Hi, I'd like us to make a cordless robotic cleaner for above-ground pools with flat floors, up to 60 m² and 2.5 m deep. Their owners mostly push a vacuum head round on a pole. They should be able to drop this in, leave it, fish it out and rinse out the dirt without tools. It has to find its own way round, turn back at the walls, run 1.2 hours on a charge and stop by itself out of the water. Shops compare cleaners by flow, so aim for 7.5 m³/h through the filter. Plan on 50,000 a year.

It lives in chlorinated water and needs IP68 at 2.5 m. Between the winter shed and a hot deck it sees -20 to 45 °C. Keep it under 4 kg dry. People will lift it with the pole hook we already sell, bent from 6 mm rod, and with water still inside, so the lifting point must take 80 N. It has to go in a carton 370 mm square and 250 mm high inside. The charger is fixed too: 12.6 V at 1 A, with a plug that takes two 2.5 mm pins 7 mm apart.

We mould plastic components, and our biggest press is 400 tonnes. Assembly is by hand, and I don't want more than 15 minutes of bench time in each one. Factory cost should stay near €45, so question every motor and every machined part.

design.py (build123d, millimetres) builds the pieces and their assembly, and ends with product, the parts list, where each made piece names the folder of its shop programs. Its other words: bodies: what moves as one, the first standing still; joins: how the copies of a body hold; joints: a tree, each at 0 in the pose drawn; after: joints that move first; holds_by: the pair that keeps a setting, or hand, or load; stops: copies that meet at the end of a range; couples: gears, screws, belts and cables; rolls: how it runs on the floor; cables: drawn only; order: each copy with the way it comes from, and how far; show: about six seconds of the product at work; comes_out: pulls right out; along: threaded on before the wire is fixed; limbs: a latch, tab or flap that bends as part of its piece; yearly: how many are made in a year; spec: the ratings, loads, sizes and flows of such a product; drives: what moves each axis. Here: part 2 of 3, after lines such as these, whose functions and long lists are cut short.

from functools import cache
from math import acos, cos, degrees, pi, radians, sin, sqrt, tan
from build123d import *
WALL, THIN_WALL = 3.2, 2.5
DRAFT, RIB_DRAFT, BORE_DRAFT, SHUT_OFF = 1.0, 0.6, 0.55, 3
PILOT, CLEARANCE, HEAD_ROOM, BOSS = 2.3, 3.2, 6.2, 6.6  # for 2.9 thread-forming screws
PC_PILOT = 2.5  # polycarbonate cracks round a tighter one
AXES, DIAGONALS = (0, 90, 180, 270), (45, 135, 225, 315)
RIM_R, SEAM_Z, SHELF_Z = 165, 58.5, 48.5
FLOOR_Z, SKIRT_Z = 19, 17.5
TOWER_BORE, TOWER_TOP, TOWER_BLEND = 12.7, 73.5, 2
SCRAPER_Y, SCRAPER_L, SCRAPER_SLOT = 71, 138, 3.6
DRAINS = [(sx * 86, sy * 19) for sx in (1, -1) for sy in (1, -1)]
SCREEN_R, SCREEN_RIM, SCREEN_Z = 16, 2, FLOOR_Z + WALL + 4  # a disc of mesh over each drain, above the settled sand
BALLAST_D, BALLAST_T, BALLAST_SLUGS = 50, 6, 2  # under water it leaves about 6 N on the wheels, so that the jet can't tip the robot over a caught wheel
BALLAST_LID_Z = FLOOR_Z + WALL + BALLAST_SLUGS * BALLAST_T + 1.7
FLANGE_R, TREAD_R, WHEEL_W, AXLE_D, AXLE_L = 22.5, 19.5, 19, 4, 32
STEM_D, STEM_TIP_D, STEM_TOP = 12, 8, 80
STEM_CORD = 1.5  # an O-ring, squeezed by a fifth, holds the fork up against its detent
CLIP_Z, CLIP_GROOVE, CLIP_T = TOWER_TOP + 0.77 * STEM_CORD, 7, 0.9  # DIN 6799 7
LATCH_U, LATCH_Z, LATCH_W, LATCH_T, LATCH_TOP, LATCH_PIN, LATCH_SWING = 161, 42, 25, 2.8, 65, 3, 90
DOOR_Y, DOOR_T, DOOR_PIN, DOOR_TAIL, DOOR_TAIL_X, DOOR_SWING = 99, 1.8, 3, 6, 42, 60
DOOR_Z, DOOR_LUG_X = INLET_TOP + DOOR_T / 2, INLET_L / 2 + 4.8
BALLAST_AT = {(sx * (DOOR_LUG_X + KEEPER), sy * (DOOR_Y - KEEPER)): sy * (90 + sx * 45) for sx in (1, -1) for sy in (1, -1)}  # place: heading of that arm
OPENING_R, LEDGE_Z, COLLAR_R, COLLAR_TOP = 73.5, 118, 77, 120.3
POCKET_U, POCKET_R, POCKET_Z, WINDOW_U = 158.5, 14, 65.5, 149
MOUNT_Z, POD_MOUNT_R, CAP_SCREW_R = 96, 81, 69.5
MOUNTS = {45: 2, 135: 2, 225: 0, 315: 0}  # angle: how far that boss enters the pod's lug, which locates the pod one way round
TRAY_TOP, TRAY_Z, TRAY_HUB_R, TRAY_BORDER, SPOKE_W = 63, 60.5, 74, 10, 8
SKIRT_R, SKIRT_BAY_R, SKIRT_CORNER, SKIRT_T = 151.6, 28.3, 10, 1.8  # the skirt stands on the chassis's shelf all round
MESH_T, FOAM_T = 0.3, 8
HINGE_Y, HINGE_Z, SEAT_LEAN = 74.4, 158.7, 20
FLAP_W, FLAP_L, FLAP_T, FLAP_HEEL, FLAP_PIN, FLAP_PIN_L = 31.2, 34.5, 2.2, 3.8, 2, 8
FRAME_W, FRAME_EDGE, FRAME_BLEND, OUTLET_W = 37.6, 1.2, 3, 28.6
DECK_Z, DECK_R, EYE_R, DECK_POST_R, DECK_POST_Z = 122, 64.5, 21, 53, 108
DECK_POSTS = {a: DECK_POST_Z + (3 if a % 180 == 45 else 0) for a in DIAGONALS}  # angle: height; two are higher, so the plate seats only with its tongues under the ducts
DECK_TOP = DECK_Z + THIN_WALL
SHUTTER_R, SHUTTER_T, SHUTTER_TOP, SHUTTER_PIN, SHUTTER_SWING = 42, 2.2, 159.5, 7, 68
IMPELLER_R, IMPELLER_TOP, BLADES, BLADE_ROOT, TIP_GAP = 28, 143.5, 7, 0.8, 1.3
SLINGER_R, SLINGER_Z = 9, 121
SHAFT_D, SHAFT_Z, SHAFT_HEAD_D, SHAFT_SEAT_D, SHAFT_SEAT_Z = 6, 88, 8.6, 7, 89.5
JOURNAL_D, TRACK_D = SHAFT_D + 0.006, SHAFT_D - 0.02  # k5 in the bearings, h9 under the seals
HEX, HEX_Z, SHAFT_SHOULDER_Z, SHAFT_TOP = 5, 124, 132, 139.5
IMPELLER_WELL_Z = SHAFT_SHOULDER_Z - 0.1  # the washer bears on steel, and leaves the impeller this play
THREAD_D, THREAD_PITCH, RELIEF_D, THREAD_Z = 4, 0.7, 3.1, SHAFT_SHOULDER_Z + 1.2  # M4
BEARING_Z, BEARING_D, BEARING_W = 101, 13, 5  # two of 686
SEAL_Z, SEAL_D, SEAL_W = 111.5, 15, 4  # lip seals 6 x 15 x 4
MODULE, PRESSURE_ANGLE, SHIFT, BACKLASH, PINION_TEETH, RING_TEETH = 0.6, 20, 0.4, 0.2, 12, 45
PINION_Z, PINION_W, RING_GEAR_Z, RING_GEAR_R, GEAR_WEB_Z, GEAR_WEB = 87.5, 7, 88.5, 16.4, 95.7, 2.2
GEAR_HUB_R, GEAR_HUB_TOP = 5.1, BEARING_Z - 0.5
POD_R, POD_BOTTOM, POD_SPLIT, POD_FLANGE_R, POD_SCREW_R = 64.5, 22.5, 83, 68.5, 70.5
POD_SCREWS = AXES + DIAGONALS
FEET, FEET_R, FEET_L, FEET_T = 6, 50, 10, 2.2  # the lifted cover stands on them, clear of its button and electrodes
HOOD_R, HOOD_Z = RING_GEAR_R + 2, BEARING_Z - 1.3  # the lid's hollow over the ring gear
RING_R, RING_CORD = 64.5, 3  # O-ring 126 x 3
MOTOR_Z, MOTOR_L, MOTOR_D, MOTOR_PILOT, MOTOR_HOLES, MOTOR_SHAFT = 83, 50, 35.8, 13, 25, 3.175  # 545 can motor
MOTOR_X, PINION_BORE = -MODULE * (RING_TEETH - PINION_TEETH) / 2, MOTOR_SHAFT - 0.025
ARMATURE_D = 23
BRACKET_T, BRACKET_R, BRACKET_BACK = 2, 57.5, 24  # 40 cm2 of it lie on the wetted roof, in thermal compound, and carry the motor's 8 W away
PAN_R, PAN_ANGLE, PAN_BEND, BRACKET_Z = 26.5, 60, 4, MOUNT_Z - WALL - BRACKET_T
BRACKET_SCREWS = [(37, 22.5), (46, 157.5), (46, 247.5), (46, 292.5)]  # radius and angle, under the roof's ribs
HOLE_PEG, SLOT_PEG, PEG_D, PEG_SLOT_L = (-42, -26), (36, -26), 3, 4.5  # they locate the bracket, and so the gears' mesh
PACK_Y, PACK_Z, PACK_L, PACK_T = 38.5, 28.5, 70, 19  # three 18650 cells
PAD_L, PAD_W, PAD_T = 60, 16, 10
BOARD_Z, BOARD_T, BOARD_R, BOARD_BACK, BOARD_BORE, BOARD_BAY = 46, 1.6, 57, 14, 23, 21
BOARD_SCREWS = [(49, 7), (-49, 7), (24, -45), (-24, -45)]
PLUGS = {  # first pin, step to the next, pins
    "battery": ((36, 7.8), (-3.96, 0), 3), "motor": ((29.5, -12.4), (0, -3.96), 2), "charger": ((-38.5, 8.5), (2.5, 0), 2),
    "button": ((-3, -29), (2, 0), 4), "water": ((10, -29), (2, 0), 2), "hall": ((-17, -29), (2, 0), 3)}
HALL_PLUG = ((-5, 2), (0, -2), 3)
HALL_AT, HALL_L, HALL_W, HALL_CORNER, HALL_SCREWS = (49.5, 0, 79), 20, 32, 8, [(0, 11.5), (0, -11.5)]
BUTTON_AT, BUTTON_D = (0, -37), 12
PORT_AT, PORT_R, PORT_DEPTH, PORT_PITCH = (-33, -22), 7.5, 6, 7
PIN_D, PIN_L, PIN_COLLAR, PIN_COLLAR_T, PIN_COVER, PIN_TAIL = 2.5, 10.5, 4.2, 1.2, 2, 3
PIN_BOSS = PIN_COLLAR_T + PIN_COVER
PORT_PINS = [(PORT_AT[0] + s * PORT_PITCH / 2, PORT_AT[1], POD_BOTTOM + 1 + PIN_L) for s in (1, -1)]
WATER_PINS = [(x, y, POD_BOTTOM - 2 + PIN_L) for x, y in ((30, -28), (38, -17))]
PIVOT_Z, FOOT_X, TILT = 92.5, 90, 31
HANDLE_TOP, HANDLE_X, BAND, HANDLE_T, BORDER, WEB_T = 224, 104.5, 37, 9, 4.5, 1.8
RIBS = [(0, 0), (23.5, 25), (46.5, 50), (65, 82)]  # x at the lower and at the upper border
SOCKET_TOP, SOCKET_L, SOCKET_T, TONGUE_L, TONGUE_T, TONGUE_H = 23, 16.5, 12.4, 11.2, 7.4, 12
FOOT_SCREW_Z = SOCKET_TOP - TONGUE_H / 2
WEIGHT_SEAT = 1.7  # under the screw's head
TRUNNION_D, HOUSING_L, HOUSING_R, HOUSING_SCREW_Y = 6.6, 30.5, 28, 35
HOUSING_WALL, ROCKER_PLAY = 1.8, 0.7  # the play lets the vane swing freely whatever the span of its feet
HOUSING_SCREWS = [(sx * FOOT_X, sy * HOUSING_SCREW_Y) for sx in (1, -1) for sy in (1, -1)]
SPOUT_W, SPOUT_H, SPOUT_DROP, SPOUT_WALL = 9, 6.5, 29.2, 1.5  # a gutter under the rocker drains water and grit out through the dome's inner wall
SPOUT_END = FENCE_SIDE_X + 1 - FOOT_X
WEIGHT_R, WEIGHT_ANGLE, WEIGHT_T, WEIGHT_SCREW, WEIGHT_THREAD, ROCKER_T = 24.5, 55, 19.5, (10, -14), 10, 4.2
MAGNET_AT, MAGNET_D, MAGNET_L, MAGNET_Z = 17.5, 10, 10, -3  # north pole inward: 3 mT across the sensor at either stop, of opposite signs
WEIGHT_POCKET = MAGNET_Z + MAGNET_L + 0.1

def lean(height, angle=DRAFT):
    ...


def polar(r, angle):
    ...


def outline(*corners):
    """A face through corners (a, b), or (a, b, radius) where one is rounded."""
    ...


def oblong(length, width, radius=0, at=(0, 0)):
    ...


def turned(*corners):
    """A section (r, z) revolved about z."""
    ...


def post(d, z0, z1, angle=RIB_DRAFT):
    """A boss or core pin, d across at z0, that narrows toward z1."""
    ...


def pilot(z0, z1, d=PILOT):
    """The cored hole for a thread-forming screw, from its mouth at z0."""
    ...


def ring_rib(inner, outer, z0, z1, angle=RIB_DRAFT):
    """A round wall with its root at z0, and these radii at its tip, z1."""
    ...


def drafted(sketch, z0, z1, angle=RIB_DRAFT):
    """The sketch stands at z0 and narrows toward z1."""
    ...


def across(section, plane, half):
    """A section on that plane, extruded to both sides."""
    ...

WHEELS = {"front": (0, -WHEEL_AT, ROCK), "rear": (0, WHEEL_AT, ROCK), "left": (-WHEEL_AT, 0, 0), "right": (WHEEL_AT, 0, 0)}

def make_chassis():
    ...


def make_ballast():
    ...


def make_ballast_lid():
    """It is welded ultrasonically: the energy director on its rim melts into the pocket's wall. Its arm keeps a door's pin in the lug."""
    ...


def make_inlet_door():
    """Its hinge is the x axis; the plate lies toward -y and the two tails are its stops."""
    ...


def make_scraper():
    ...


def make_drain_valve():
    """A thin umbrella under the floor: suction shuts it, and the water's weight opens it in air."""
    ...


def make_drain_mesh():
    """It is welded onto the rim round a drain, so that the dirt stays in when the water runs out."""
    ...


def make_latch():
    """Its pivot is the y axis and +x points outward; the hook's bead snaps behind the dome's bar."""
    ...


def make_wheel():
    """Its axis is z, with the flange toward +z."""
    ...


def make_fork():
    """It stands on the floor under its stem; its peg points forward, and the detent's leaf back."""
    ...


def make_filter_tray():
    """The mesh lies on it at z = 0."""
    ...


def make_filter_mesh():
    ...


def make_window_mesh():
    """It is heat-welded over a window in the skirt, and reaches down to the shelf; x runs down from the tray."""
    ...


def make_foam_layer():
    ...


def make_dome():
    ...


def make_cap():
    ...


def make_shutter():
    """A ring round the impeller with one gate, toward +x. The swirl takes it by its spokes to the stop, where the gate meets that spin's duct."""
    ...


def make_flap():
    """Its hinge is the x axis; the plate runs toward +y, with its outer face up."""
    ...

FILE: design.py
def make_pump_plate():
    """The chamber's floor with its eye; below it a skirt, slotted as the intake grille."""
    foot = MOUNT_Z + 0.3
    with BuildPart() as plate:
        with BuildSketch(Plane.XY.offset(DECK_Z)):
            Rectangle(OUTLET_W + 6, 2 * OPENING_R)
            Circle(OPENING_R - 1, mode=Mode.INTERSECT)
            Circle(DECK_R)
        extrude(amount=THIN_WALL)
        add(ring_rib(DECK_R - 3.6, DECK_R - 2.2, DECK_Z + 1, foot, DRAFT))
        with PolarLocations(0, 16, 11.25):
            add(drafted(oblong(12, 19.5, 0, (DECK_R - 3, 0)), foot - 1, foot + 9, 3), mode=Mode.SUBTRACT)
        add(turned((0, DECK_Z - 1), (EYE_R + 1.5, DECK_Z - 1), (EYE_R + 1.5, DECK_Z), (EYE_R, DECK_Z + 1.5), (EYE_R, DECK_TOP + 1), (0, DECK_TOP + 1)), mode=Mode.SUBTRACT)
        for angle, z in DECK_POSTS.items():
            with Locations(polar(DECK_POST_R, angle)):
                add(post(HEAD_ROOM + 4.4, DECK_Z + 1, z, DRAFT))
                add(post(HEAD_ROOM + 0.6, DECK_TOP + 1, z + 2, DRAFT), mode=Mode.SUBTRACT)
                add(post(CLEARANCE, z - 1, DECK_TOP, 0), mode=Mode.SUBTRACT)
    return plate.part


def hexagon(flats):
    with BuildSketch() as section:
        RegularPolygon(flats / 2, 6, major_radius=False)
    return section.sketch


def make_impeller():
    """Straight blades under a disc, so that it pumps alike both ways. Its hub is a skirt that throws grit off the seal; the nut lies in a well."""
    disc, tips, floor, well = IMPELLER_TOP - THIN_WALL, DECK_TOP + TIP_GAP, IMPELLER_WELL_Z, SLINGER_R - 1.8
    with BuildPart() as impeller:
        add(turned((0, HEX_Z), (4.4, HEX_Z), (4.5, floor - 2.2), (well, floor - 2.2), (well + 0.3, SLINGER_Z), (SLINGER_R, SLINGER_Z), (SLINGER_R + 0.2, disc, 1.5),
                   (IMPELLER_R + 2, disc), (IMPELLER_R + 2, IMPELLER_TOP), (well + 0.1, IMPELLER_TOP, 1), (well - 0.05, floor), (0, floor)))
        with PolarLocations(0, BLADES, 30):
            add(drafted(oblong(IMPELLER_R - SLINGER_R + 0.6, 2, 0.4, ((IMPELLER_R + SLINGER_R) / 2 - 0.6, 0)), disc + 1, tips, DRAFT))
        fillet([e for e in impeller.edges(Select.NEW) if e.center().Z > tips + 1], BLADE_ROOT)
        add(post(2 * IMPELLER_R, SLINGER_Z, IMPELLER_TOP, 0), mode=Mode.INTERSECT)
        add(drafted(hexagon(HEX + 0.3), HEX_Z, floor, BORE_DRAFT), mode=Mode.SUBTRACT)
    return impeller.part


def make_pump_shaft():
    """The ring gear sits on its knurl, between the head and the bearings; the impeller on its hexagon, whose end takes the nut's force."""
    head, seat_r, journal, track, corner = SHAFT_HEAD_D / 2, SHAFT_SEAT_D / 2, JOURNAL_D / 2, TRACK_D / 2, HEX / sqrt(3)
    step, neck, thread = BEARING_Z + 2 * BEARING_W, RELIEF_D / 2, THREAD_D / 2
    with BuildPart() as shaft:
        add(turned((0, SHAFT_Z), (head - 0.3, SHAFT_Z), (head, SHAFT_Z + 0.3), (head, SHAFT_SEAT_Z), (seat_r, SHAFT_SEAT_Z), (seat_r, BEARING_Z), (journal, BEARING_Z),
                   (journal, step), (track, step + 0.3), (track, HEX_Z - 0.5), (corner, HEX_Z), (neck, HEX_Z), (neck, THREAD_Z), (thread, THREAD_Z),
                   (thread, SHAFT_TOP - 0.5), (thread - 0.5, SHAFT_TOP), (0, SHAFT_TOP)))
        add(drafted(hexagon(HEX), HEX_Z, SHAFT_SHOULDER_Z, 0))
    return shaft.part


def gear_plan(teeth, depth, height, play=0):
    """Shifted involute teeth, one of them on +y, that reach depth under and height over the pitch circle and are play too thick."""
    pressure, pitch = radians(PRESSURE_ANGLE), MODULE * teeth / 2
    base, root, tip = pitch * cos(pressure), pitch - depth, pitch + height

    def flank(r, middle, side):
        roll = acos(min(1, base / r))
        half = (MODULE * (pi / 2 + 2 * SHIFT * tan(pressure)) + play) / (2 * pitch) + tan(pressure) - pressure - tan(roll) + roll
        return polar(r, middle + side * degrees(half))

    start, step = max(root, base), 360 / teeth
    with BuildSketch() as plan:
        with BuildLine():
            for middle in (90 + k * step for k in range(teeth)):
                for side in (-1, 1):
                    ThreePointArc(*[flank(r, middle, side) for r in (start, (2 * start + tip) / 3, tip)])
                    if root < base:
                        Line(flank(root, middle, side), flank(base, middle, side))
                Line(flank(tip, middle, -1), flank(tip, middle, 1))
                Line(flank(root, middle, 1), flank(root, middle + step, -1))
        make_face()
    return plan.sketch


def make_pinion():
    with BuildPart() as pinion:
        with BuildSketch():
            add(gear_plan(PINION_TEETH, (1.25 - SHIFT) * MODULE, (1 + SHIFT) * MODULE))
            Circle(PINION_BORE / 2, mode=Mode.SUBTRACT)
        extrude(amount=PINION_W)
        chamfer(pinion.edges().filter_by(GeomType.CIRCLE).filter_by(lambda edge: abs(edge.radius - PINION_BORE / 2) < 0.01).sort_by(Axis.Z)[0], 0.3)
    return pinion.part


def make_ring_gear():
    """A bell with greased inner teeth, which the pinion drives from within; its hub is longer than the teeth."""
    web, bore, top = GEAR_WEB_Z + GEAR_WEB, SHAFT_SEAT_D / 2 - 0.03, GEAR_HUB_TOP
    with BuildPart() as gear:
        add(turned((0, RING_GEAR_Z), (RING_GEAR_R, RING_GEAR_Z), (RING_GEAR_R + lean(web - RING_GEAR_Z), web), (0, web)))
        with BuildSketch(Plane.XY.offset(RING_GEAR_Z)):
            add(gear_plan(RING_TEETH, 0.5 * MODULE, (1.4 + SHIFT) * MODULE, BACKLASH))
        extrude(amount=GEAR_WEB_Z - RING_GEAR_Z, mode=Mode.SUBTRACT)
        add(turned((0, SHAFT_SEAT_Z), (GEAR_HUB_R - 0.1, SHAFT_SEAT_Z), (GEAR_HUB_R, GEAR_WEB_Z), (GEAR_HUB_R, web), (GEAR_HUB_R - 0.05, top), (0, top)))
        add(turned((0, SHAFT_SEAT_Z), (bore + 0.3, SHAFT_SEAT_Z), (bore, SHAFT_SEAT_Z + 0.5), (bore, top), (0, top)), mode=Mode.SUBTRACT)
    return gear.part


# ---- pod
def hall_screws():
    return [(HALL_AT[0] + x, HALL_AT[1] + y) for x, y in HALL_SCREWS]


def bracket_screws():
    return [polar(*place) for place in BRACKET_SCREWS]


def make_pod_lid():
    top, ceiling, bore = MOUNT_Z, MOUNT_Z - WALL, POD_R - WALL
    tower, flange, seat_r = SEAL_Z + 2 * SEAL_W + 0.5, POD_SPLIT + 3.5, BEARING_D / 2 - 0.045
    with BuildPart() as lid:
        add(turned((bore - 2.1, POD_SPLIT - 3), (bore - 0.7, POD_SPLIT - 3), (bore - 0.2, POD_SPLIT - 2.4), (bore - 0.15, POD_SPLIT), (POD_FLANGE_R, POD_SPLIT),
                   (POD_FLANGE_R - 0.25, top - 1), (POD_FLANGE_R - 1.95, top - 1), (POD_FLANGE_R - 2.2, flange), (bore + 1.1, flange), (bore + 0.9, top, 1),
                   (HOOD_R + WALL, top), (HOOD_R + WALL - 0.2, HOOD_Z + WALL, 2), (10.4, HOOD_Z + WALL, 1.5), (10.1, tower),
                   (SEAL_D / 2 + 0.4, tower), (SEAL_D / 2 - 0.04, tower - 0.5), (SEAL_D / 2 - 0.04 - lean(2 * SEAL_W, BORE_DRAFT), SEAL_Z),
                   (seat_r + 0.3, SEAL_Z), (seat_r, SEAL_Z - 0.4), (seat_r, BEARING_Z), (5.5, BEARING_Z), (5.5, HOOD_Z),
                   (HOOD_R, HOOD_Z), (HOOD_R + 0.2, ceiling), (bore - 2.35, ceiling, 1)))
        # ribs against the water's pressure, on the roof and round it
        with PolarLocations(0, 8, 22.5):
            add(drafted(oblong(40, 2, 0, (39, 0)), top - 1, top + 6))
            add(drafted(oblong(6, 1.8, 0, (POD_R + 0.2, 0)), flange - 1, top - 1.5))
        with PolarLocations(POD_SCREW_R, 2):
            add(post(7.2, POD_SPLIT, flange))
        with PolarLocations(POD_SCREW_R, 2, 90):
            add(post(10, POD_SPLIT, top - 1))
        with PolarLocations(0, 4, 45):
            add(drafted(oblong(21, 10.6, 5, (POD_MOUNT_R - 5.2, 0)), POD_SPLIT, top))
        with PolarLocations(POD_SCREW_R, len(POD_SCREWS)):
            add(post(HEAD_ROOM + 0.2, top + 1, flange), mode=Mode.SUBTRACT)
            add(post(CLEARANCE, POD_SPLIT - 1, top, 0), mode=Mode.SUBTRACT)
        for angle, enters in MOUNTS.items():
            with Locations(polar(POD_MOUNT_R, angle)):
                add(post(HEAD_ROOM + 0.2, POD_SPLIT - 1, ceiling - enters), mode=Mode.SUBTRACT)
                add(post(CLEARANCE, POD_SPLIT, top + 1, 0), mode=Mode.SUBTRACT)
                if enters:
                    add(post(BOSS + 0.9, top + 0.5, top - enters, 6), mode=Mode.SUBTRACT)
        # blind bosses: for the pump plate from outside, for the motor bracket and the Hall board from inside
        for angle, z in DECK_POSTS.items():
            with Locations(polar(DECK_POST_R, angle)):
                add(post(BOSS + 0.3, top - 1, z))
                add(pilot(z + 1, top + 0.5), mode=Mode.SUBTRACT)
        with Locations(*bracket_screws()):
            add(turned((0, top - 1), (3.6, top - 1), (3.5, ceiling + 10.7, 1.5), (0, ceiling + 10.7)))
            add(pilot(ceiling - 1, ceiling + 8.3), mode=Mode.SUBTRACT)
        with Locations(HOLE_PEG, SLOT_PEG):
            peg = PEG_D / 2 - 0.05
            add(turned((0, BRACKET_Z - 1), (peg - 0.5, BRACKET_Z - 1), (peg, BRACKET_Z - 0.3), (peg, ceiling + 1), (0, ceiling + 1)))
        with Locations(*hall_screws()):
            add(post(BOSS - 0.4, ceiling + 1, HALL_AT[2]))
            add(pilot(HALL_AT[2] - 1, ceiling - 0.5), mode=Mode.SUBTRACT)
    return lid.part


def cup_body():
    bore, floor, flange = POD_R - WALL, POD_BOTTOM + WALL, POD_SPLIT - 4.8
    slope, groove = lean(flange - POD_BOTTOM), POD_SPLIT - 0.77 * RING_CORD
    with BuildPart() as cup:
        add(turned((0, POD_BOTTOM), (POD_R - slope, POD_BOTTOM, 5), (POD_R, flange), (POD_FLANGE_R - 0.1, flange), (POD_FLANGE_R, POD_SPLIT), (RING_R + 1.95, POD_SPLIT),
                   (RING_R + 1.9, groove), (RING_R - 1.8, groove), (RING_R - 1.85, POD_SPLIT), (bore + 0.1, POD_SPLIT), (bore - slope, floor, 2), (0, floor)))
        with PolarLocations(POD_SCREW_R, 8):
            add(drafted(oblong(5, 2.4, 0, (POD_R + 1.8 - POD_SCREW_R, 0)), flange + 1, TRAY_TOP + 7.5))
            add(turned((0, POD_SPLIT), (0, TRAY_TOP + 6), (3.2, TRAY_TOP + 6, 1.5), (3.5, POD_SPLIT)))
            add(pilot(POD_SPLIT + 1, TRAY_TOP + 8.5), mode=Mode.SUBTRACT)
        with PolarLocations(FEET_R, FEET):
            add(drafted(oblong(FEET_L, FEET_T, 1), POD_BOTTOM + 0.5, SKIRT_Z, 2))
        # cradle for the pack, bosses for the board
        add(drafted(oblong(PACK_L + 5, PACK_T + 5, 2.5, (0, PACK_Y)), floor - 1, floor + 26))
        add(drafted(oblong(PACK_L + 1.2, PACK_T + 1.2, 0.8, (0, PACK_Y)), floor + 27, floor), mode=Mode.SUBTRACT)
        with Locations((PACK_L / 4, PACK_Y), (-PACK_L / 4, PACK_Y)):
            add(drafted(oblong(1.8, PACK_T + 3), floor - 1, PACK_Z))
        with Locations(*BOARD_SCREWS):
            add(post(BOSS, floor - 1, BOARD_Z))
            add(pilot(BOARD_Z + 1, floor + 1), mode=Mode.SUBTRACT)
        # charging port with a key for its plug, water electrodes and the button
        with Locations(PORT_AT):
            add(post(2 * PORT_R + 5.4, floor - 1, POD_BOTTOM + PORT_DEPTH + 2 + WALL, DRAFT))
            add(post(2 * PORT_R, POD_BOTTOM - 1, POD_BOTTOM + PORT_DEPTH + 2, DRAFT), mode=Mode.SUBTRACT)
            add(drafted(oblong(2, 4, 0.5, (0, PORT_R)), POD_BOTTOM + PORT_DEPTH + 3, POD_BOTTOM + 0.5, DRAFT))
        for pins_at, root in ((PORT_PINS, POD_BOTTOM + PORT_DEPTH + 3), (WATER_PINS, floor - 1)):
            for x, y, z in pins_at:
                add(Pos(x, y) * post(PIN_COLLAR + 3.6, root, z + PIN_BOSS, DRAFT))
        with Locations(BUTTON_AT):
            add(post(BUTTON_D + 0.1, POD_BOTTOM - 1, floor + 1, 0), mode=Mode.SUBTRACT)
            add(post(BUTTON_D + 4, POD_BOTTOM - 1, POD_BOTTOM + 1.15, 0), mode=Mode.SUBTRACT)
    return cup.part


def make_pod_cup():
    """It is moulded round its four contact pins."""
    with BuildPart() as cup:
        add(cup_body())
        with Locations(*PORT_PINS, *WATER_PINS):
            add(make_contact_pin(), mode=Mode.SUBTRACT)
    return cup.part


def pin_section():
    r, collar, end = PIN_D / 2, PIN_COLLAR / 2, PIN_BOSS + PIN_TAIL
    return [(0, -PIN_L), (r - 0.3, -PIN_L), (r, 0.5 - PIN_L), (r, 0), (collar, 0), (collar, PIN_COLLAR_T), (r, PIN_COLLAR_T), (r, end), (0, end)]


def make_contact_pin():
    """Its collar and knurl are buried in the pod's floor; the lead is welded to its tail."""
    with BuildPart() as pin:
        add(turned(*pin_section()))
    return pin.part


def pan_faces(reach):
    """The bracket's lower and upper face as (r, z) about the motor, from the motor's face."""
    rise, shift, outer = BRACKET_Z - MOTOR_Z, BRACKET_T * tan(radians(PAN_ANGLE / 2)), PAN_BEND + BRACKET_T
    brim = PAN_R + rise / tan(radians(PAN_ANGLE))
    return ([(0, 0), (PAN_R, 0, outer), (brim, rise, PAN_BEND), (reach, rise)],
            [(0, BRACKET_T), (PAN_R - shift, BRACKET_T, PAN_BEND), (brim - shift, rise + BRACKET_T, outer), (reach, rise + BRACKET_T)])


def bracket_holes():
    """x and y from the motor's axis, and the diameter."""
    return [(0, 0, MOTOR_PILOT + 0.1), *[(0, s * MOTOR_HOLES / 2, CLEARANCE) for s in (1, -1)],
            *[(x - MOTOR_X, y, CLEARANCE + 0.2) for x, y in bracket_screws()], (HOLE_PEG[0] - MOTOR_X, HOLE_PEG[1], PEG_D)]


def make_motor_bracket():
    """A drawn pan with a wide brim, cut away at the pack and at the Hall board's bosses."""
    lower, upper = pan_faces(2 * BRACKET_R)
    with BuildSketch() as plan:
        with Locations((-MOTOR_X, 0)):
            Circle(BRACKET_R)
        add(oblong(200, 100, at=(0, BRACKET_BACK + 50)), mode=Mode.SUBTRACT)
        add(oblong(40, HALL_W + 1, 4, (HALL_AT[0] - MOTOR_X - 5 + 20, 0)), mode=Mode.SUBTRACT)
        fillet([v for v in plan.vertices() if abs((Vector(v) + Vector(MOTOR_X, 0)).length - BRACKET_R) < 0.01], 2)
        for x, y, d in bracket_holes():
            with Locations((x, y)):
                Circle(d / 2, mode=Mode.SUBTRACT)
        with Locations((SLOT_PEG[0] - MOTOR_X, SLOT_PEG[1])):
            SlotOverall(PEG_SLOT_L, PEG_D, mode=Mode.SUBTRACT)
    with BuildPart() as bracket:
        add(turned(*lower, *upper[::-1]))
        extrude(plan.sketch, amount=MOUNT_Z - MOTOR_Z, both=True, mode=Mode.INTERSECT)
    return bracket.part


def make_battery_pad():
    with BuildPart() as pad:
        extrude(oblong(PAD_L, PAD_W, 2), amount=PAD_T)
    return pad.part


def board_plan():
    with BuildSketch() as plan:
        Circle(BOARD_R)
        add(oblong(200, 100, at=(0, BOARD_BACK + 50)), mode=Mode.SUBTRACT)
        Circle(BOARD_BORE, mode=Mode.SUBTRACT)
        with Locations((MOTOR_X, 0)):
            Circle(BOARD_BAY, mode=Mode.SUBTRACT)
        fillet([v for v in plan.vertices() if v.Y > BOARD_BACK - 1 or v.X < 0 and v.Y < -BOARD_BACK], 2)
    return plan.sketch


def make_control_board():
    with BuildPart() as board:
        extrude(board_plan(), amount=BOARD_T)
        with Locations(*BOARD_SCREWS):
            Hole(CLEARANCE / 2)
    return board.part


def make_hall_board():
    with BuildPart() as board:
        extrude(oblong(HALL_L, HALL_W, HALL_CORNER), amount=BOARD_T)
        with Locations(*HALL_SCREWS):
            Hole(CLEARANCE / 2)
    return board.part

# ---- handle
def arch():
    """The handle's outline, upright, with z = 0 at the pivot."""
    foot, top = SOCKET_TOP + 1, HANDLE_TOP - PIVOT_Z
    halves = []
    for ankle, knee, corner, fall, radius, crest, bends in (((FOOT_X + 7, foot), (FOOT_X + 7.5, 42), HANDLE_X + 9.5, 22.5, 300, top, (70, 43)),
        ((FOOT_X - 8, foot), None, FOOT_X - 8, 12.5, 275, top - BAND, (33,))):
        shoulder = (corner, crest - fall)
        with BuildSketch() as side:
            with BuildLine():
                points = [ankle, *([knee] if knee else []), shoulder]
                Polyline(*[(-x, z) for x, z in points[::-1]], *points)
                ThreePointArc(shoulder, (0, crest), (-corner, crest - fall))
            make_face()
            for (x, z), r in zip(points[1:], bends):
                fillet([v for v in side.vertices() if abs(abs(v.X) - x) + abs(v.Y - z) < 0.01], r)
        halves.append(side.sketch)
    return halves[0] - halves[1]


def make_handle():
    """It lies in the xy plane with y along its height, from the pivot."""
    top = HANDLE_TOP - PIVOT_Z
    with BuildSketch() as panel:
        add(arch())
        offset(amount=-BORDER + 0.3)
    ribs = [(Vector(low, top - BAND - low ** 2 / 420), Vector(high, top - high ** 2 / 520)) for low, high in sorted({(s * a, s * b) for a, b in RIBS for s in (1, -1)})]
    with BuildPart() as handle:
        for side in (1, -1):
            add(drafted(arch(), 0, side * HANDLE_T / 2, 4))
            add(drafted(panel.sketch, side * (HANDLE_T / 2 + 0.1), side * WEB_T / 2, 4), mode=Mode.SUBTRACT)
            for a, b in ribs:
                with Locations(Location((a + b) / 2, (b - a).get_signed_angle(Vector(1, 0)))):
                    add(drafted(oblong((b - a).length - 3.5, 1.7), 0, side * (HANDLE_T / 2 - 1), 3))
            for x in (FOOT_X, -FOOT_X):
                add(drafted(oblong(SOCKET_L + 0.6, 2.6, 0.5, (x, SOCKET_TOP + 1.3)), 0, side * (SOCKET_T / 2 + 0.3), 0.5))
                add(drafted(oblong(TONGUE_L, TONGUE_H + 1, 1, (x, FOOT_SCREW_Z + 0.5)), 0, side * TONGUE_T / 2))
                for y, wide, high in ((SOCKET_TOP - 1.4, 3, 2.4), (SOCKET_TOP - TONGUE_H + 0.8, 6, 3.6), (SOCKET_TOP + 4.8, 6, 4)):
                    add(drafted(oblong(wide, high, at=(x, y)), side * (HANDLE_T / 2 + 0.2), side * 1.2, 2), mode=Mode.SUBTRACT)
        with Locations((FOOT_X, FOOT_SCREW_Z), (-FOOT_X, FOOT_SCREW_Z)):
            Cylinder(PC_PILOT / 2, 2 * HANDLE_T, mode=Mode.SUBTRACT)
    return handle.part


def weight_plan(grow=0):
    """The counterweight's sector, below the pivot."""
    neck = SOCKET_T / 2 + 0.2
    x, y = polar(WEIGHT_R + grow, WEIGHT_ANGLE - 90)
    with BuildSketch() as plan:
        with BuildLine():
            Polyline((x, y), (neck, -neck), (-neck, -neck), (-x, y))
            ThreePointArc((-x, y), (0, -WEIGHT_R - grow), (x, y))
        make_face()
        fillet(plan.vertices(), 2)
    return plan.sketch


def rocker_socket():
    with BuildPart() as socket:
        add(Plane.XZ * drafted(oblong(TONGUE_T + 0.6, TONGUE_L + 0.6, 0.4, (0, SOCKET_L / 2)), -SOCKET_TOP - 1, SOCKET_T / 2 - 2.4, 0.5))
    return socket.part


def make_rocker():
    """Its pivot is the z axis, pointing outward, and y is up; z = 0 is the socket's inner face."""
    reach, half = HOUSING_L / 2 - SOCKET_L / 2 + 0.2, SOCKET_T / 2
    with BuildSketch() as blade:
        add(weight_plan(0.4))
        add(outline((-half, -half - 3), (half, -half - 3), (half, -2), (-half, -2)))
    with BuildPart() as rocker:
        add(drafted(oblong(SOCKET_T, SOCKET_TOP + half, 0.8, (0, (SOCKET_TOP - half) / 2)), 0, SOCKET_L, 0.5))
        add(drafted(blade.sketch, 0, -ROCKER_T))
        add(post(TRUNNION_D, 1, -reach))
        add(post(TRUNNION_D, SOCKET_L - 1, SOCKET_L + reach))
        add(rocker_socket(), mode=Mode.SUBTRACT)
        for z0, z1 in ((-reach - 1, 0), (SOCKET_L + reach + 1, SOCKET_L)):
            add(post(2.6, z0, z1), mode=Mode.SUBTRACT)
        with Locations((0, FOOT_SCREW_Z, SOCKET_L / 2)):
            Cylinder(CLEARANCE / 2, 2 * SOCKET_T, rotation=(0, 90, 0), mode=Mode.SUBTRACT)
        with Locations((0, -MAGNET_AT)):
            add(post(MAGNET_D + 0.2, 1, MAGNET_Z - 0.05, 0), mode=Mode.SUBTRACT)
        with Locations(WEIGHT_SCREW):
            add(turned((0, 1), (CLEARANCE / 2, 1), (CLEARANCE / 2, -WEIGHT_SEAT), (3, -WEIGHT_SEAT), (3.05, -ROCKER_T - 1), (0, -ROCKER_T - 1)), mode=Mode.SUBTRACT)
    return rocker.part


def make_counterweight():
    """The magnet lies between it and the rocker, and is its dowel."""
    with BuildPart() as weight:
        extrude(weight_plan(), amount=WEIGHT_T)
        with Locations((0, -MAGNET_AT)):
            add(post(MAGNET_D + 0.2, 0, WEIGHT_POCKET, 0), mode=Mode.SUBTRACT)
        with Locations(WEIGHT_SCREW):
            Hole(1.25)
            add(post(3, 0, WEIGHT_THREAD, 0), mode=Mode.SUBTRACT)
    return weight.part


def trough(inset, top):
    """The rocker housing's half-round body about the pivot, set in by inset."""
    r, rise = HOUSING_R - inset, top - PIVOT_Z
    with BuildSketch() as section:
        with BuildLine():
            start = polar(r, -2)
            Polyline(start, (start[0] + lean(rise - start[1], 2), rise), (-start[0] - lean(rise - start[1], 2), rise), (-start[0], start[1]))
            ThreePointArc((-start[0], start[1]), (0, -r), start)
        make_face()
    with BuildPart() as body:
        add(across(section.sketch, Plane.YZ, HOUSING_L))
        add(drafted(oblong(HOUSING_L - 2 * inset, 4 * HOUSING_R), rise + 1, -HOUSING_R - 1), mode=Mode.INTERSECT)
    return body.part


def bearing_slot():
    top, r = MOUNT_Z - PIVOT_Z + 1, TRUNNION_D / 2 + 0.2
    with BuildPart() as slot:
        with BuildSketch(Plane.YZ):
            Circle(r)
            add(outline((r, 0), (r + 0.3, top), (-r - 0.3, top), (-r, 0)))
        extrude(amount=HOUSING_L, both=True)
    return slot.part


def gutter(inset):
    """The hollow of the gutter under the rocker, with its walls inset thick."""
    return drafted(oblong(HOUSING_L - 2 * inset - 1.2, SPOUT_W - 2 * inset), SPOUT_H - SPOUT_DROP, inset - SPOUT_DROP)


def spout_bore():
    bore = oblong(SPOUT_W - 2 * SPOUT_WALL - 0.1, SPOUT_H - 2 * SPOUT_WALL, 0, (0, SPOUT_H / 2 - SPOUT_DROP))
    return Plane.YZ * drafted(bore, SPOUT_END, HOUSING_L / 2 - HOUSING_WALL - 0.6)


def make_rocker_housing():
    """Its spout points toward +x."""
    rise, back = MOUNT_Z - PIVOT_Z, 0.6 - HOUSING_L / 2
    with BuildPart() as housing:
        add(trough(0, MOUNT_Z))
        for side in (1, -1):
            end = side * (HOUSING_SCREW_Y + 5.7)
            add(drafted(outline((-5.7, side * 20), (5.7, side * 20), (5.7, end, 5.4), (-5.7, end, 5.4)), rise, rise - 10, DRAFT))
        add(drafted(oblong(SPOUT_END - back, SPOUT_W, 0, ((SPOUT_END + back) / 2, 0)), SPOUT_H - SPOUT_DROP, -SPOUT_DROP))
        add(trough(HOUSING_WALL, MOUNT_Z + 1), mode=Mode.SUBTRACT)
        add(gutter(SPOUT_WALL), mode=Mode.SUBTRACT)
        add(spout_bore(), mode=Mode.SUBTRACT)
        add(bearing_slot(), mode=Mode.SUBTRACT)
        with PolarLocations(0, 2):
            add(drafted(oblong(HEAD_ROOM + 0.6, 10.4, 2.5, (0, HOUSING_SCREW_Y - 1.8)), rise - 11, rise - THIN_WALL, DRAFT), mode=Mode.SUBTRACT)
        with Locations((0, HOUSING_SCREW_Y), (0, -HOUSING_SCREW_Y)):
            add(post(CLEARANCE, rise - 11, rise + 1, 0), mode=Mode.SUBTRACT)
    return housing.part


# ---- bought parts
def make_screw(d, length, head, high, tip=0.6):
    """A stainless pan-head screw with a cross recess."""
    with BuildPart() as screw:
        add(turned((0, -length), (tip / 2, -length), (d / 2, -length + d - tip), (d / 2, 0), (head / 2, 0), (head / 2, high, 0.45 * high), (0, high)))
        with Locations((0, 0, high)):
            Box(3, 0.7, 2.4, mode=Mode.SUBTRACT)
            Box(0.7, 3, 2.4, mode=Mode.SUBTRACT)
    return screw.part


def make_nut(d, flats, high, collar=0):
    with BuildPart() as nut:
        extrude(hexagon(flats), amount=high)
        if collar:
            add(turned((0, high), (3.3, high), (2.8, high + collar), (0, high + collar)))
        Hole(d / 2)
    return nut.part


def make_ring(bore, outside, thick):
    return turned((bore / 2, 0), (outside / 2, 0), (outside / 2, thick), (bore / 2, thick))


def make_dowel(d, length):
    return turned((0, 0), (0.4 * d, 0), (d / 2, 0.1 * d), (d / 2, length - 0.1 * d), (0.4 * d, length), (0, length))


def make_magnet():
    r = MAGNET_D / 2
    return turned((0, 0), (r - 0.2, 0), (r, 0.2), (r, MAGNET_L - 0.2), (r - 0.2, MAGNET_L), (0, MAGNET_L))


def make_o_ring(bore, cord):
    with BuildPart() as ring:
        Torus((bore + cord) / 2, cord / 2)
    return ring.part


def make_clip():
    with BuildPart() as clip:
        with BuildSketch():
            Circle(7)
            Circle(CLIP_GROOVE / 2, mode=Mode.SUBTRACT)
            add(outline((0, -2.9), (2, -2.9), (8, -3.3), (8, 3.3), (2, 2.9), (0, 2.9)), mode=Mode.SUBTRACT)
        extrude(amount=CLIP_T)
    return clip.part


def make_lip_seal():
    r, lip = SEAL_D / 2, SHAFT_D / 2 - 0.1
    return turned((lip + 0.5, 0), (r - 0.3, 0), (r, 0.4), (r, SEAL_W), (r - 1.3, SEAL_W), (r - 1.3, 1.2), (lip + 1.6, 1.2), (lip + 1.6, 3.4), (lip + 0.6, 3.4), (lip, 2.6),
        (lip + 0.5, 1.6))


def make_motor_can():
    """Its face is at z = 0, with two M3 holes; the terminals are below."""
    r, bore = MOTOR_D / 2, MOTOR_SHAFT / 2 + 0.04
    with BuildPart() as can:
        add(turned((bore, 4), (MOTOR_PILOT / 2, 4, 0.5), (MOTOR_PILOT / 2, 0), (r, 0, 1), (r, -MOTOR_L), (6, -MOTOR_L), (6, -MOTOR_L - 3), (bore, -MOTOR_L - 3),
                   (bore, 3 - MOTOR_L), (ARMATURE_D / 2 + 0.4, 3 - MOTOR_L), (ARMATURE_D / 2 + 0.4, -6), (bore, -6)))
        with Locations((MOTOR_HOLES / 2, 0), (-MOTOR_HOLES / 2, 0)):
            Hole(1.5, 5)
        with Locations((14, 0, -MOTOR_L - 2), (-14, 0, -MOTOR_L - 2)):
            Box(0.6, 4, 5)
    return can.part


def make_motor_rotor():
    with BuildPart() as rotor:
        add(post(MOTOR_SHAFT, -MOTOR_L - 3.5, PINION_Z + PINION_W - MOTOR_Z, 0))
        add(turned((0, -7), (9, -7, 3), (10, -12), (ARMATURE_D / 2, -12), (ARMATURE_D / 2, -34), (10, -34), (9, -39, 3), (3.8, -39), (3.8, 4 - MOTOR_L), (0, 4 - MOTOR_L)))
    return rotor.part


def make_battery_pack():
    """Three cells, one above the other, in a sleeve; the protection board is at one end."""
    with BuildPart() as pack:
        with BuildSketch(Plane.YZ):
            with Locations(*[(0, (k + 0.5) * PACK_T) for k in range(3)]):
                Circle(PACK_T / 2)
            with Locations((0, 1.5 * PACK_T)):
                Rectangle(PACK_T - 4, 2 * PACK_T)
        extrude(amount=PACK_L / 2, both=True)
        fillet([edge for edge in pack.edges() if abs(edge.center().X) > PACK_L / 2 - 0.1], 1.5)
    return pack.part


def make_button():
    """A sealed push button with a lit ring; it is pressed from -z, and its head bears at z = 0."""
    with BuildPart() as button:
        add(turned((0, -3.2), (4.2, -3.2, 0.8), (4.2, -2), (8.8, -2, 1), (8.8, 0), (BUTTON_D / 2, 0), (BUTTON_D / 2, 11), (5, 11), (5, 13), (0, 13)))
        with Locations((0, 0, 14)):
            with GridLocations(5, 4, 2, 2):
                Box(0.5, 1.8, 3)
    return button.part


def make_desiccant():
    with BuildPart() as sachet:
        extrude(oblong(20, 12, 2), amount=6)
        fillet(sachet.edges().group_by(Axis.Z)[-1], 1.8)
    return sachet.part


# ---- places
UPSIDE_DOWN = Rot(180, 0, 0)
HALVES = (Rot(0, 0, 180), Rot(0, 0, 0))  # front, then rear
VANE = Pos(0, 0, PIVOT_Z) * Rot(-TILT, 0, 0)
ROCKERS = [VANE * Rot(0, 0, a) * Plane.YZ.offset(FOOT_X - SOCKET_L / 2).location for a in (0, 180)]
VANE_UP, VANE_BACK = (0, sin(radians(TILT)), cos(radians(TILT))), (0, cos(radians(TILT)), -sin(radians(TILT)))
QUARTER = Rot(0, 0, 90)
CLIP_MOUTHS = {side: -1 if side == "rear" else 1 for side in WHEELS}  # along y: the rear clip goes on from behind, clear of its tower's rib
MOTOR_FACE, BOARD_TOP = Pos(MOTOR_X, 0, MOTOR_Z) * QUARTER, BOARD_Z + BOARD_T
WEEP = Pos(WINDOW_U - SKIRT_T - lean(TRAY_Z - SHELF_Z - WALL) - MESH_T, 0, TRAY_Z) * Rot(0, 90 - DRAFT, 0)

if __name__ == "__main__":
    short_screw, long_screw, motor_screw = make_screw(2.9, 9.5, 5.5, 2.4), make_screw(2.9, 13, 5.5, 2.4), make_screw(3, 5, 5.6, 2.4, 2.6)
    fork, wheel, axle, clip, stem_ring = make_fork(), make_wheel(), make_dowel(AXLE_D, AXLE_L), make_clip(), make_o_ring(STEM_TIP_D, STEM_CORD)
    latch, door, scraper, valve, ballast, ballast_lid = make_latch(), make_inlet_door(), make_scraper(), make_drain_valve(), make_ballast(), make_ballast_lid()
    flap, flap_pin, contact_pin, lip_seal = make_flap(), make_dowel(FLAP_PIN, FLAP_PIN_L), make_contact_pin(), make_lip_seal()
    inner_ring, outer_ring = make_ring(SHAFT_D, 8.2, BEARING_W), make_ring(8.6, BEARING_D, BEARING_W)
    rocker, weight, weight_screw, magnet, housing = make_rocker(), make_counterweight(), make_screw(3, 10, 5.6, 2.4, 2.6), make_magnet(), make_rocker_housing()
    drain_mesh, window_mesh = make_drain_mesh(), make_window_mesh()
    assembly = Compound(children=[
        Location() * make_chassis(),  # Chassis-1
        *[Pos(x, y, FLOOR_Z + WALL + k * BALLAST_T) * ballast for k in range(BALLAST_SLUGS) for x, y in BALLAST_AT],  # Ballast
        *[Pos(x, y, BALLAST_LID_Z) * Rot(0, 0, heading) * ballast_lid for (x, y), heading in BALLAST_AT.items()],  # Ballast lid
        *[half * Pos(0, DOOR_Y, DOOR_Z) * door for half in HALVES],  # Inlet door
        *[half * Pos(0, SCRAPER_Y, 0) * scraper for half in HALVES],  # Scraper
        *[Pos(x, y, FLOOR_Z) * valve for x, y in DRAINS],  # Drain valve
        *[Pos(x, y, SCREEN_Z) * drain_mesh for x, y in DRAINS],  # Drain mesh
        *[Rot(0, 0, a) * Pos(LATCH_U, 0, LATCH_Z) * latch for a in DIAGONALS],  # Latch
        *[Pos(x, y, z) * fork for x, y, z in WHEELS.values()],  # Fork
        *[Pos(x, y, z + FLANGE_R) * Rot(0, 90, 0) * wheel for x, y, z in WHEELS.values()],  # Wheel
        *[Pos(x - AXLE_L / 2, y, z + FLANGE_R) * Rot(0, 90, 0) * axle for x, y, z in WHEELS.values()],  # Axle
        *[Pos(x, y, z + TOWER_TOP + 0.4 * STEM_CORD) * stem_ring for x, y, z in WHEELS.values()],  # Stem O-ring
        *[Pos(x, y, z + CLIP_Z + 0.05) * Rot(0, 0, 90 * CLIP_MOUTHS[side]) * clip for side, (x, y, z) in WHEELS.items()],  # Stem clip
        Pos(0, 0, TRAY_Z) * make_filter_tray(),  # Filter tray-1
        *[Rot(0, 0, a) * WEEP * window_mesh for a in DIAGONALS],  # Window mesh
        Pos(0, 0, TRAY_Z - MESH_T) * make_filter_mesh(),  # Filter mesh-1
        Pos(0, 0, TRAY_Z - MESH_T - FOAM_T) * make_foam_layer(),  # Filter foam-1
        Location() * make_dome(),  # Dome-1
        Location() * make_cap(),  # Cap-1
        *[half * Pos(0, HINGE_Y, HINGE_Z) * Rot(SEAT_LEAN - 90, 0, 0) * flap for half in HALVES],  # Outlet flap
        *[half * Pos(0, HINGE_Y, HINGE_Z) * Rot(0, -s * 90, 0) * Pos(0, 0, 0.6 - FRAME_W / 2) * flap_pin for half in HALVES for s in (1, -1)],  # Flap pin
        Rot(0, 0, SHUTTER_SWING) * make_shutter(),  # Shutter-1
        Location() * make_pump_plate(),  # Pump plate-1
        Location() * make_impeller(),  # Impeller-1
        Pos(0, 0, SHAFT_SHOULDER_Z) * make_ring(4.3, 9, 0.8),  # Impeller washer-1
        Pos(0, 0, SHAFT_SHOULDER_Z + 0.8) * make_nut(THREAD_D, 7, 3.2, 1.8),  # Impeller nut-1
        Location() * make_pump_shaft(),  # Pump shaft-1
        QUARTER * make_ring_gear(),  # Ring gear-1
        Pos(MOTOR_X, 0, PINION_Z) * QUARTER * make_pinion(),  # Pinion-1
        *[Pos(0, 0, BEARING_Z + k * BEARING_W) * inner_ring for k in range(2)],  # Bearing inner ring
        *[Pos(0, 0, BEARING_Z + k * BEARING_W) * outer_ring for k in range(2)],  # Bearing outer ring
        *[Pos(0, 0, SEAL_Z + k * SEAL_W) * lip_seal for k in range(2)],  # Lip seal
        Location() * make_pod_lid(),  # Pod lid-1
        Location() * make_pod_cup(),  # Pod cup-1
        Pos(0, 0, POD_SPLIT - 0.385 * RING_CORD) * make_o_ring(2 * RING_R - RING_CORD, RING_CORD),  # Pod O-ring-1
        MOTOR_FACE * make_motor_can(),  # Motor stator-1
        MOTOR_FACE * make_motor_rotor(),  # Motor rotor-1
        Pos(MOTOR_X, 0, MOTOR_Z) * make_motor_bracket(),  # Motor bracket-1
        *[MOTOR_FACE * Pos(s * MOTOR_HOLES / 2, 0, BRACKET_T) * motor_screw for s in (1, -1)],  # Motor screw
        Pos(0, PACK_Y, PACK_Z) * make_battery_pack(),  # Battery pack-1
        Pos(0, PACK_Y, MOUNT_Z - WALL - PAD_T) * make_battery_pad(),  # Battery pad-1
        Pos(0, 0, BOARD_Z) * make_control_board(),  # Control board-1
        Pos(*HALL_AT) * UPSIDE_DOWN * make_hall_board(),  # Hall board-1
        Pos(*BUTTON_AT, POD_BOTTOM) * make_button(),  # Power button-1
        Pos(*BUTTON_AT, POD_BOTTOM + 0.575) * make_o_ring(BUTTON_D, 1.5),  # Button O-ring-1
        Pos(*BUTTON_AT, POD_BOTTOM + WALL) * make_nut(BUTTON_D, 14, 2.5),  # Button nut-1
        *[Pos(*at) * contact_pin for at in PORT_PINS + WATER_PINS],  # Contact pin
        Pos(34, 13, POD_BOTTOM + WALL) * make_desiccant(),  # Desiccant-1
        VANE * Rot(90, 0, 0) * make_handle(),  # Handle-1
        *[place * rocker for place in ROCKERS],  # Rocker
        *[place * weight for place in ROCKERS],  # Counterweight
        *[place * Pos(*WEIGHT_SCREW, -WEIGHT_SEAT) * UPSIDE_DOWN * weight_screw for place in ROCKERS],  # Counterweight screw
        *[place * Pos(0, -MAGNET_AT, MAGNET_Z) * magnet for place in ROCKERS],  # Magnet
        *[half * Pos(FOOT_X, 0, PIVOT_Z) * housing for half in HALVES[::-1]],  # Rocker housing
        *[Pos(*polar(POD_SCREW_R, a), POD_SPLIT + 3.5) * long_screw for a in POD_SCREWS],  # Pod screw
        *[Pos(*polar(POD_MOUNT_R, a), MOUNT_Z - WALL - enters) * UPSIDE_DOWN * long_screw for a, enters in MOUNTS.items()],  # Mounting screw
        *[Pos(x, y, MOUNT_Z - THIN_WALL) * UPSIDE_DOWN * long_screw for x, y in HOUSING_SCREWS],  # Housing screw
        *[Pos(*polar(CAP_SCREW_R, a), LEDGE_Z - THIN_WALL) * UPSIDE_DOWN * long_screw for a in DIAGONALS],  # Cap screw
        *[Pos(*polar(DECK_POST_R, a), z + 2) * short_screw for a, z in DECK_POSTS.items()],  # Plate screw
        *[Pos(x, y, BRACKET_Z) * UPSIDE_DOWN * short_screw for x, y in bracket_screws()],  # Bracket screw
        *[Pos(x, y, BOARD_TOP) * short_screw for x, y in BOARD_SCREWS],  # Board screw
        *[Pos(x, y, HALL_AT[2] - BOARD_T) * UPSIDE_DOWN * short_screw for x, y in hall_screws()],  # Hall screw
        *[VANE * Pos(s * FOOT_X, 0.07 - SOCKET_T / 2, FOOT_SCREW_Z) * Rot(90, 0, 0) * short_screw for s in (1, -1)],  # Handle screw
    ])


def copies(name, count):
    return [f"{name}-{k + 1}" for k in range(count)]


def made(folder, material, finish, **more):
    return {"folder": folder, "material": material, "finish": finish, **more}


def put(names, way, travel, **more):
    return {"put": [names] if isinstance(names, str) else names, "from": list(way), "travel": travel, **more}


UP, DOWN, X = (0, 0, 1), (0, 0, -1), (1, 0, 0)
WHITE, GREY, BLACK, STAINLESS = "#f2f2f2 plastic", "#e0e0e0 plastic", "#1c1c1c plastic", "stainless steel"
SMOKED = "#141414 clear plastic"
MOTOR = "brushed DC motor RS-545 12 V 30 W 4900 rpm, with suppression capacitors"
SHORT_SCREW, LONG_SCREW = ({"bought": f"TAPPING 2.9x{length}", "material": "stainless steel 316", "finish": STAINLESS} for length in (9.5, 13))


def stainless(name, **more):
    return {"bought": name, "material": "stainless steel 316", "finish": STAINLESS, **more}


def tangent(angle):
    return [-sin(radians(angle)), cos(radians(angle)), 0]


def pins(first, step, count):
    return [(first[0] + k * step[0], first[1] + k * step[1]) for k in range(count)]


def lead(d, colour, *way):
    return {"d": d, "finish": colour + " plastic", "through": [["cover", list(at), list(heading)] for at, heading in way]}


def to_plug(source, pin):
    """The last bend of a lead, from above source down into a plug of the control board."""
    reach = sqrt((pin[0] - source[0]) ** 2 + (pin[1] - source[1]) ** 2)
    heading = ((pin[0] - source[0]) / reach, (pin[1] - source[1]) / reach, 0)
    return [(((pin[0] + source[0]) / 2, (pin[1] + source[1]) / 2, PLUG_TOP + reach / 2), heading), ((*pin, PLUG_TOP), DOWN), ((*pin, BOARD_TOP), DOWN)]


def riser(d, colour, start, gap, pin, *between):
    """A lead from under the board, up through the gap round the motor and into its plug."""
    aim = between[0][0] if between else gap
    return lead(d, colour, (start, (aim[0] - start[0], aim[1] - start[1], 0)), *between, ((*gap, BOARD_Z - 1), UP), ((*gap, PLUG_TOP), UP), *to_plug(gap, pin))


def in_bore(angle):
    return polar(BOARD_BORE - 1.9, angle)


def in_bay(angle):
    x, y = polar((BOARD_BAY + MOTOR_D / 2) / 2, angle)
    return MOTOR_X + x, y


def pin_tail(at):
    return at[0], at[1], at[2] + PIN_BOSS + PIN_TAIL / 2


def pack_lead(colour, height, turn, pin):
    end = PACK_L / 2
    return lead(1.6, colour, ((end, PACK_Y, height), X), ((end + turn, PACK_Y - turn, height), (0, -1, 0)), ((pin[0], pin[1] + 7, PLUG_TOP + 7), (0, -1, 0)),
        ((*pin, PLUG_TOP), DOWN), ((*pin, BOARD_TOP), DOWN))


def hall_lead(k, colour):
    (x, y), pin = pins(*HALL_PLUG)[k], pins(*PLUGS["hall"])[2 - k]
    start, level = (HALL_AT[0] + x, HALL_AT[1] - y), PLUG_TOP + 10
    return lead(1, colour, ((*start, HALL_AT[2] - BOARD_T), DOWN), ((*start, level + 7), DOWN), ((start[0] - 2 + 2 * k, start[1] - 8, level + 1.5 * k), (-0.2, -1, 0)),
                ((*polar(33 + 2 * k, -65), level + 1.5 * k), (-0.9, -0.4, 0)), ((pin[0] + 8, pin[1] - 1, level - 2 + 1.5 * k), (-1, 0, 0)), ((*pin, PLUG_TOP), DOWN),
                    ((*pin, BOARD_TOP), DOWN))


PLUG_TOP, TERMINAL_Z = BOARD_TOP + 9, MOTOR_Z - MOTOR_L - 3
ROTOR = ["Pump shaft-1", "Ring gear-1", *copies("Bearing inner ring", 2), "Impeller-1", "Impeller washer-1", "Impeller nut-1"]
HANDLE = ["Handle-1", *copies("Magnet", 2), *copies("Rocker", 2), *copies("Counterweight", 2), *copies("Counterweight screw", 2), *copies("Handle screw", 2)]
COVER = [name for piece, count in {
    "Dome": 1, "Cap": 1, "Flap pin": 4, "Pump plate": 1, "Bearing outer ring": 2, "Lip seal": 2, "Pod lid": 1, "Pod cup": 1, "Pod O-ring": 1,
    "Motor stator": 1, "Motor bracket": 1, "Motor screw": 2, "Battery pack": 1, "Battery pad": 1, "Control board": 1, "Hall board": 1,
    "Power button": 1, "Button O-ring": 1, "Button nut": 1, "Contact pin": 4, "Desiccant": 1, "Rocker housing": 2,
    "Pod screw": 8, "Mounting screw": 4, "Housing screw": 4, "Cap screw": 4, "Plate screw": 4, "Bracket screw": 4, "Board screw": 4, "Hall screw": 2,
}.items() for name in copies(piece, count)]
ENDS = (("front", -1), ("rear", 1))

product = {
    "name": "Cordless robotic pool cleaner",
    "yearly": 50000,
    "pieces": {
        "Chassis": made("chassis", "ABS", WHITE),
        "Ballast": made("ballast", "mild steel S235", "zinc steel"),
        "Ballast lid": made("ballast_lid", "ABS", WHITE),
        "Inlet door": made("inlet_door", "acetal (POM)", GREY),
        "Scraper": made("scraper", "TPE", "#505050 rubber"),
        "Drain valve": made("drain_valve", "silicone", "#c8c8c8 rubber"),
        "Latch": made("latch", "acetal (POM)", WHITE),
        "Fork": made("fork", "acetal (POM)", BLACK),
        "Wheel": made("wheel", "acetal (POM)", BLACK),
        "Filter tray": made("filter_tray", "PP", GREY),
        "Filter mesh": made("filter_mesh", "fabric", "#d4d4d4 fabric"),  # woven polyester, 180 micron, as are the next two
        "Window mesh": made("window_mesh", "fabric", "#d4d4d4 fabric"),
        "Drain mesh": made("drain_mesh", "fabric", "#d4d4d4 fabric"),
        "Filter foam": made("filter_foam", "foam", "#c4c4c4 foam"),  # open-cell polyurethane that water passes
        "Dome": made("dome", "PC", "clear"),
        "Cap": made("cap", "ABS", WHITE),
        "Outlet flap": made("outlet_flap", "ABS", WHITE),
        "Shutter": made("shutter", "acetal (POM)", BLACK),
        "Pump plate": made("pump_plate", "ABS", WHITE),
        "Impeller": made("impeller", "acetal (POM)", BLACK),
        "Pump shaft": made("pump_shaft", "stainless steel 316", STAINLESS, threads=[
            {"male": True, "d": THREAD_D, "pitch": THREAD_PITCH, "from": [0, 0, SHAFT_TOP], "to": [0, 0, THREAD_Z]}]),
        "Ring gear": made("ring_gear", "acetal (POM)", WHITE),
        "Pinion": made("pinion", "brass C360", "brass"),
        "Pod lid": made("pod_lid", "PC-ABS", GREY),
        "Pod cup": made("pod_cup", "PC-ABS", GREY),
        "Motor bracket": made("motor_bracket", "aluminium 3003-H14", "aluminium"),
        "Battery pad": made("battery_pad", "foam", "black foam"),
        "Control board": made("control_board", "FR4", "green plastic"),
        "Hall board": made("hall_board", "FR4", "green plastic"),
        "Contact pin": made("contact_pin", "stainless steel 316", STAINLESS),
        "Handle": made("handle", "PC", SMOKED),
        "Rocker": made("rocker", "PC", SMOKED),
        "Counterweight": made("counterweight", "sintered stainless steel", STAINLESS, threads=[
            {"male": False, "d": 3, "pitch": 0.5, "from": [*WEIGHT_SCREW, 0], "to": [*WEIGHT_SCREW, WEIGHT_THREAD]}]),
        "Rocker housing": made("rocker_housing", "ABS", GREY),
        "Motor stator": {"bought": MOTOR, "material": "steel", "finish": "zinc steel", "grams": 110,
                         "threads": [{"male": False, "d": 3, "pitch": 0.5, "from": [s * MOTOR_HOLES / 2, 0, 0], "to": [s * MOTOR_HOLES / 2, 0, -5]} for s in (1, -1)]},
        "Motor rotor": {"bought": MOTOR, "material": "steel", "finish": "copper", "grams": 55},
        "Battery pack": {"bought": "Li-ion battery pack 3S1P 18650, 11.1 V 3.5 Ah, with protection board and thermistor", "finish": "#2a62c9 plastic", "grams": 155},
        "Power button": {"bought": "sealed push button switch 12 mm IP68, with LED ring", "finish": "#9a9a9a rubber", "grams": 6,
                         "threads": [{"male": True, "d": BUTTON_D, "pitch": 0.75, "from": [0, 0, 11], "to": [0, 0, 2]}]},
        "Button nut": {"bought": "panel nut M12x0.75, 14 across flats", "material": "brass", "finish": "nickel", "grams": 1.2,
                       "threads": [{"male": False, "d": BUTTON_D, "pitch": 0.75, "from": [0, 0, 0], "to": [0, 0, 2.5]}]},
        "Button O-ring": {"bought": "ORING 12x1.5", "material": "rubber EPDM", "finish": "black rubber"},
        "Pod O-ring": {"bought": "ORING 126x3", "material": "rubber EPDM", "finish": "black rubber"},
        "Lip seal": {"bought": "rotary shaft lip seal 6x15x4, stainless spring, greased", "material": "rubber FKM", "finish": "#5a3a28 rubber", "grams": 1.2},
        **{f"Bearing {ring} ring": {"bought": "BEARING 686", "material": "stainless steel 420", "finish": STAINLESS} for ring in ("inner", "outer")},
        "Desiccant": {"bought": "silica gel sachet 1 g, self-adhesive", "finish": "white paper", "grams": 1.2},
        "Magnet": {"bought": f"MAGNET {MAGNET_D}x{MAGNET_L}", "finish": "black plastic"},  # epoxy coated
        "Axle": stainless(f"axle pin {AXLE_D} x {AXLE_L}, knurled at one end", grams=3.2),
        "Flap pin": stainless(f"hinge pin {FLAP_PIN} x {FLAP_PIN_L}, knurled at one end", grams=0.2),
        "Stem O-ring": {"bought": "ORING 8x1.5", "material": "rubber EPDM", "finish": "black rubber"},
        "Stem clip": stainless("DIN6799 7"),
        "Impeller washer": stainless("ISO7089 M4"),
        "Impeller nut": stainless("ISO10511 M4"),
        "Motor screw": stainless("ISO7045 M3x5"),  # with a nylon locking patch

        "Counterweight screw": stainless("ISO7045 M3x10"),  # with a nylon locking patch
        **{name + " screw": LONG_SCREW for name in ("Pod", "Mounting", "Housing", "Cap")},
        **{name + " screw": SHORT_SCREW for name in ("Plate", "Bracket", "Board", "Hall", "Handle")},
    },
    "bodies": {
        "chassis": ["Chassis-1"], "cover": COVER, "rotor": ROTOR, "armature": ["Motor rotor-1", "Pinion-1"], "shutter": ["Shutter-1"], "vane": HANDLE,
        **{f"{end} flap": [f"Outlet flap-{k}"] for k, (end, _) in enumerate(ENDS, 1)},
        **{f"{end} door": [f"Inlet door-{k}"] for k, (end, _) in enumerate(ENDS, 1)},
        **{f"{end} fork": [f"Fork-{k}", f"Axle-{k}", f"Stem clip-{k}"] for k, (end, _) in enumerate(ENDS, 1)},
        **{f"{side} wheel": [f"Wheel-{k}"] for k, side in enumerate(WHEELS, 1)},
        **{f"latch {k}": [f"Latch-{k}"] for k in range(1, 5)},
    },
    "joins": [
        *[[name, "Chassis-1", "weld"] for name in (*copies("Ballast lid", 4), *copies("Drain mesh", 4))],
        *[[name, "Chassis-1", "press"] for name in copies("Scraper", 2)],
        *[[name, "Chassis-1", "snap"] for name in (*copies("Drain valve", 4), *copies("Latch", 4))],
        *[[f"Axle-{k}", f"Fork-{k}", "press"] for k in range(1, 5)],
        *[[f"Stem clip-{k}", f"Fork-{k}", "snap"] for k in range(1, 5)],
        ["Filter tray-1", "Filter mesh-1", "overmould"], ["Filter foam-1", "Filter tray-1", "press"],
        *[[name, "Filter tray-1", "weld"] for name in copies("Window mesh", 4)],
        ["Filter tray-1", "Chassis-1", "rests"],  # the dome's inner wall keeps it down once the cover is latched
        *[[name, "Cap-1", "press"] for name in copies("Flap pin", 4)],
        *[[name, "Pod lid-1", "press"] for name in (*copies("Bearing outer ring", 2), *copies("Lip seal", 2))],
        *[[name, "Pump shaft-1", "press"] for name in (*copies("Bearing inner ring", 2), "Ring gear-1")], ["Pinion-1", "Motor rotor-1", "press"],
        *[["Pod cup-1", name, "overmould"] for name in copies("Contact pin", 4)],
        ["Battery pad-1", "Pod lid-1", "glue"], ["Desiccant-1", "Pod cup-1", "glue"],
    ],
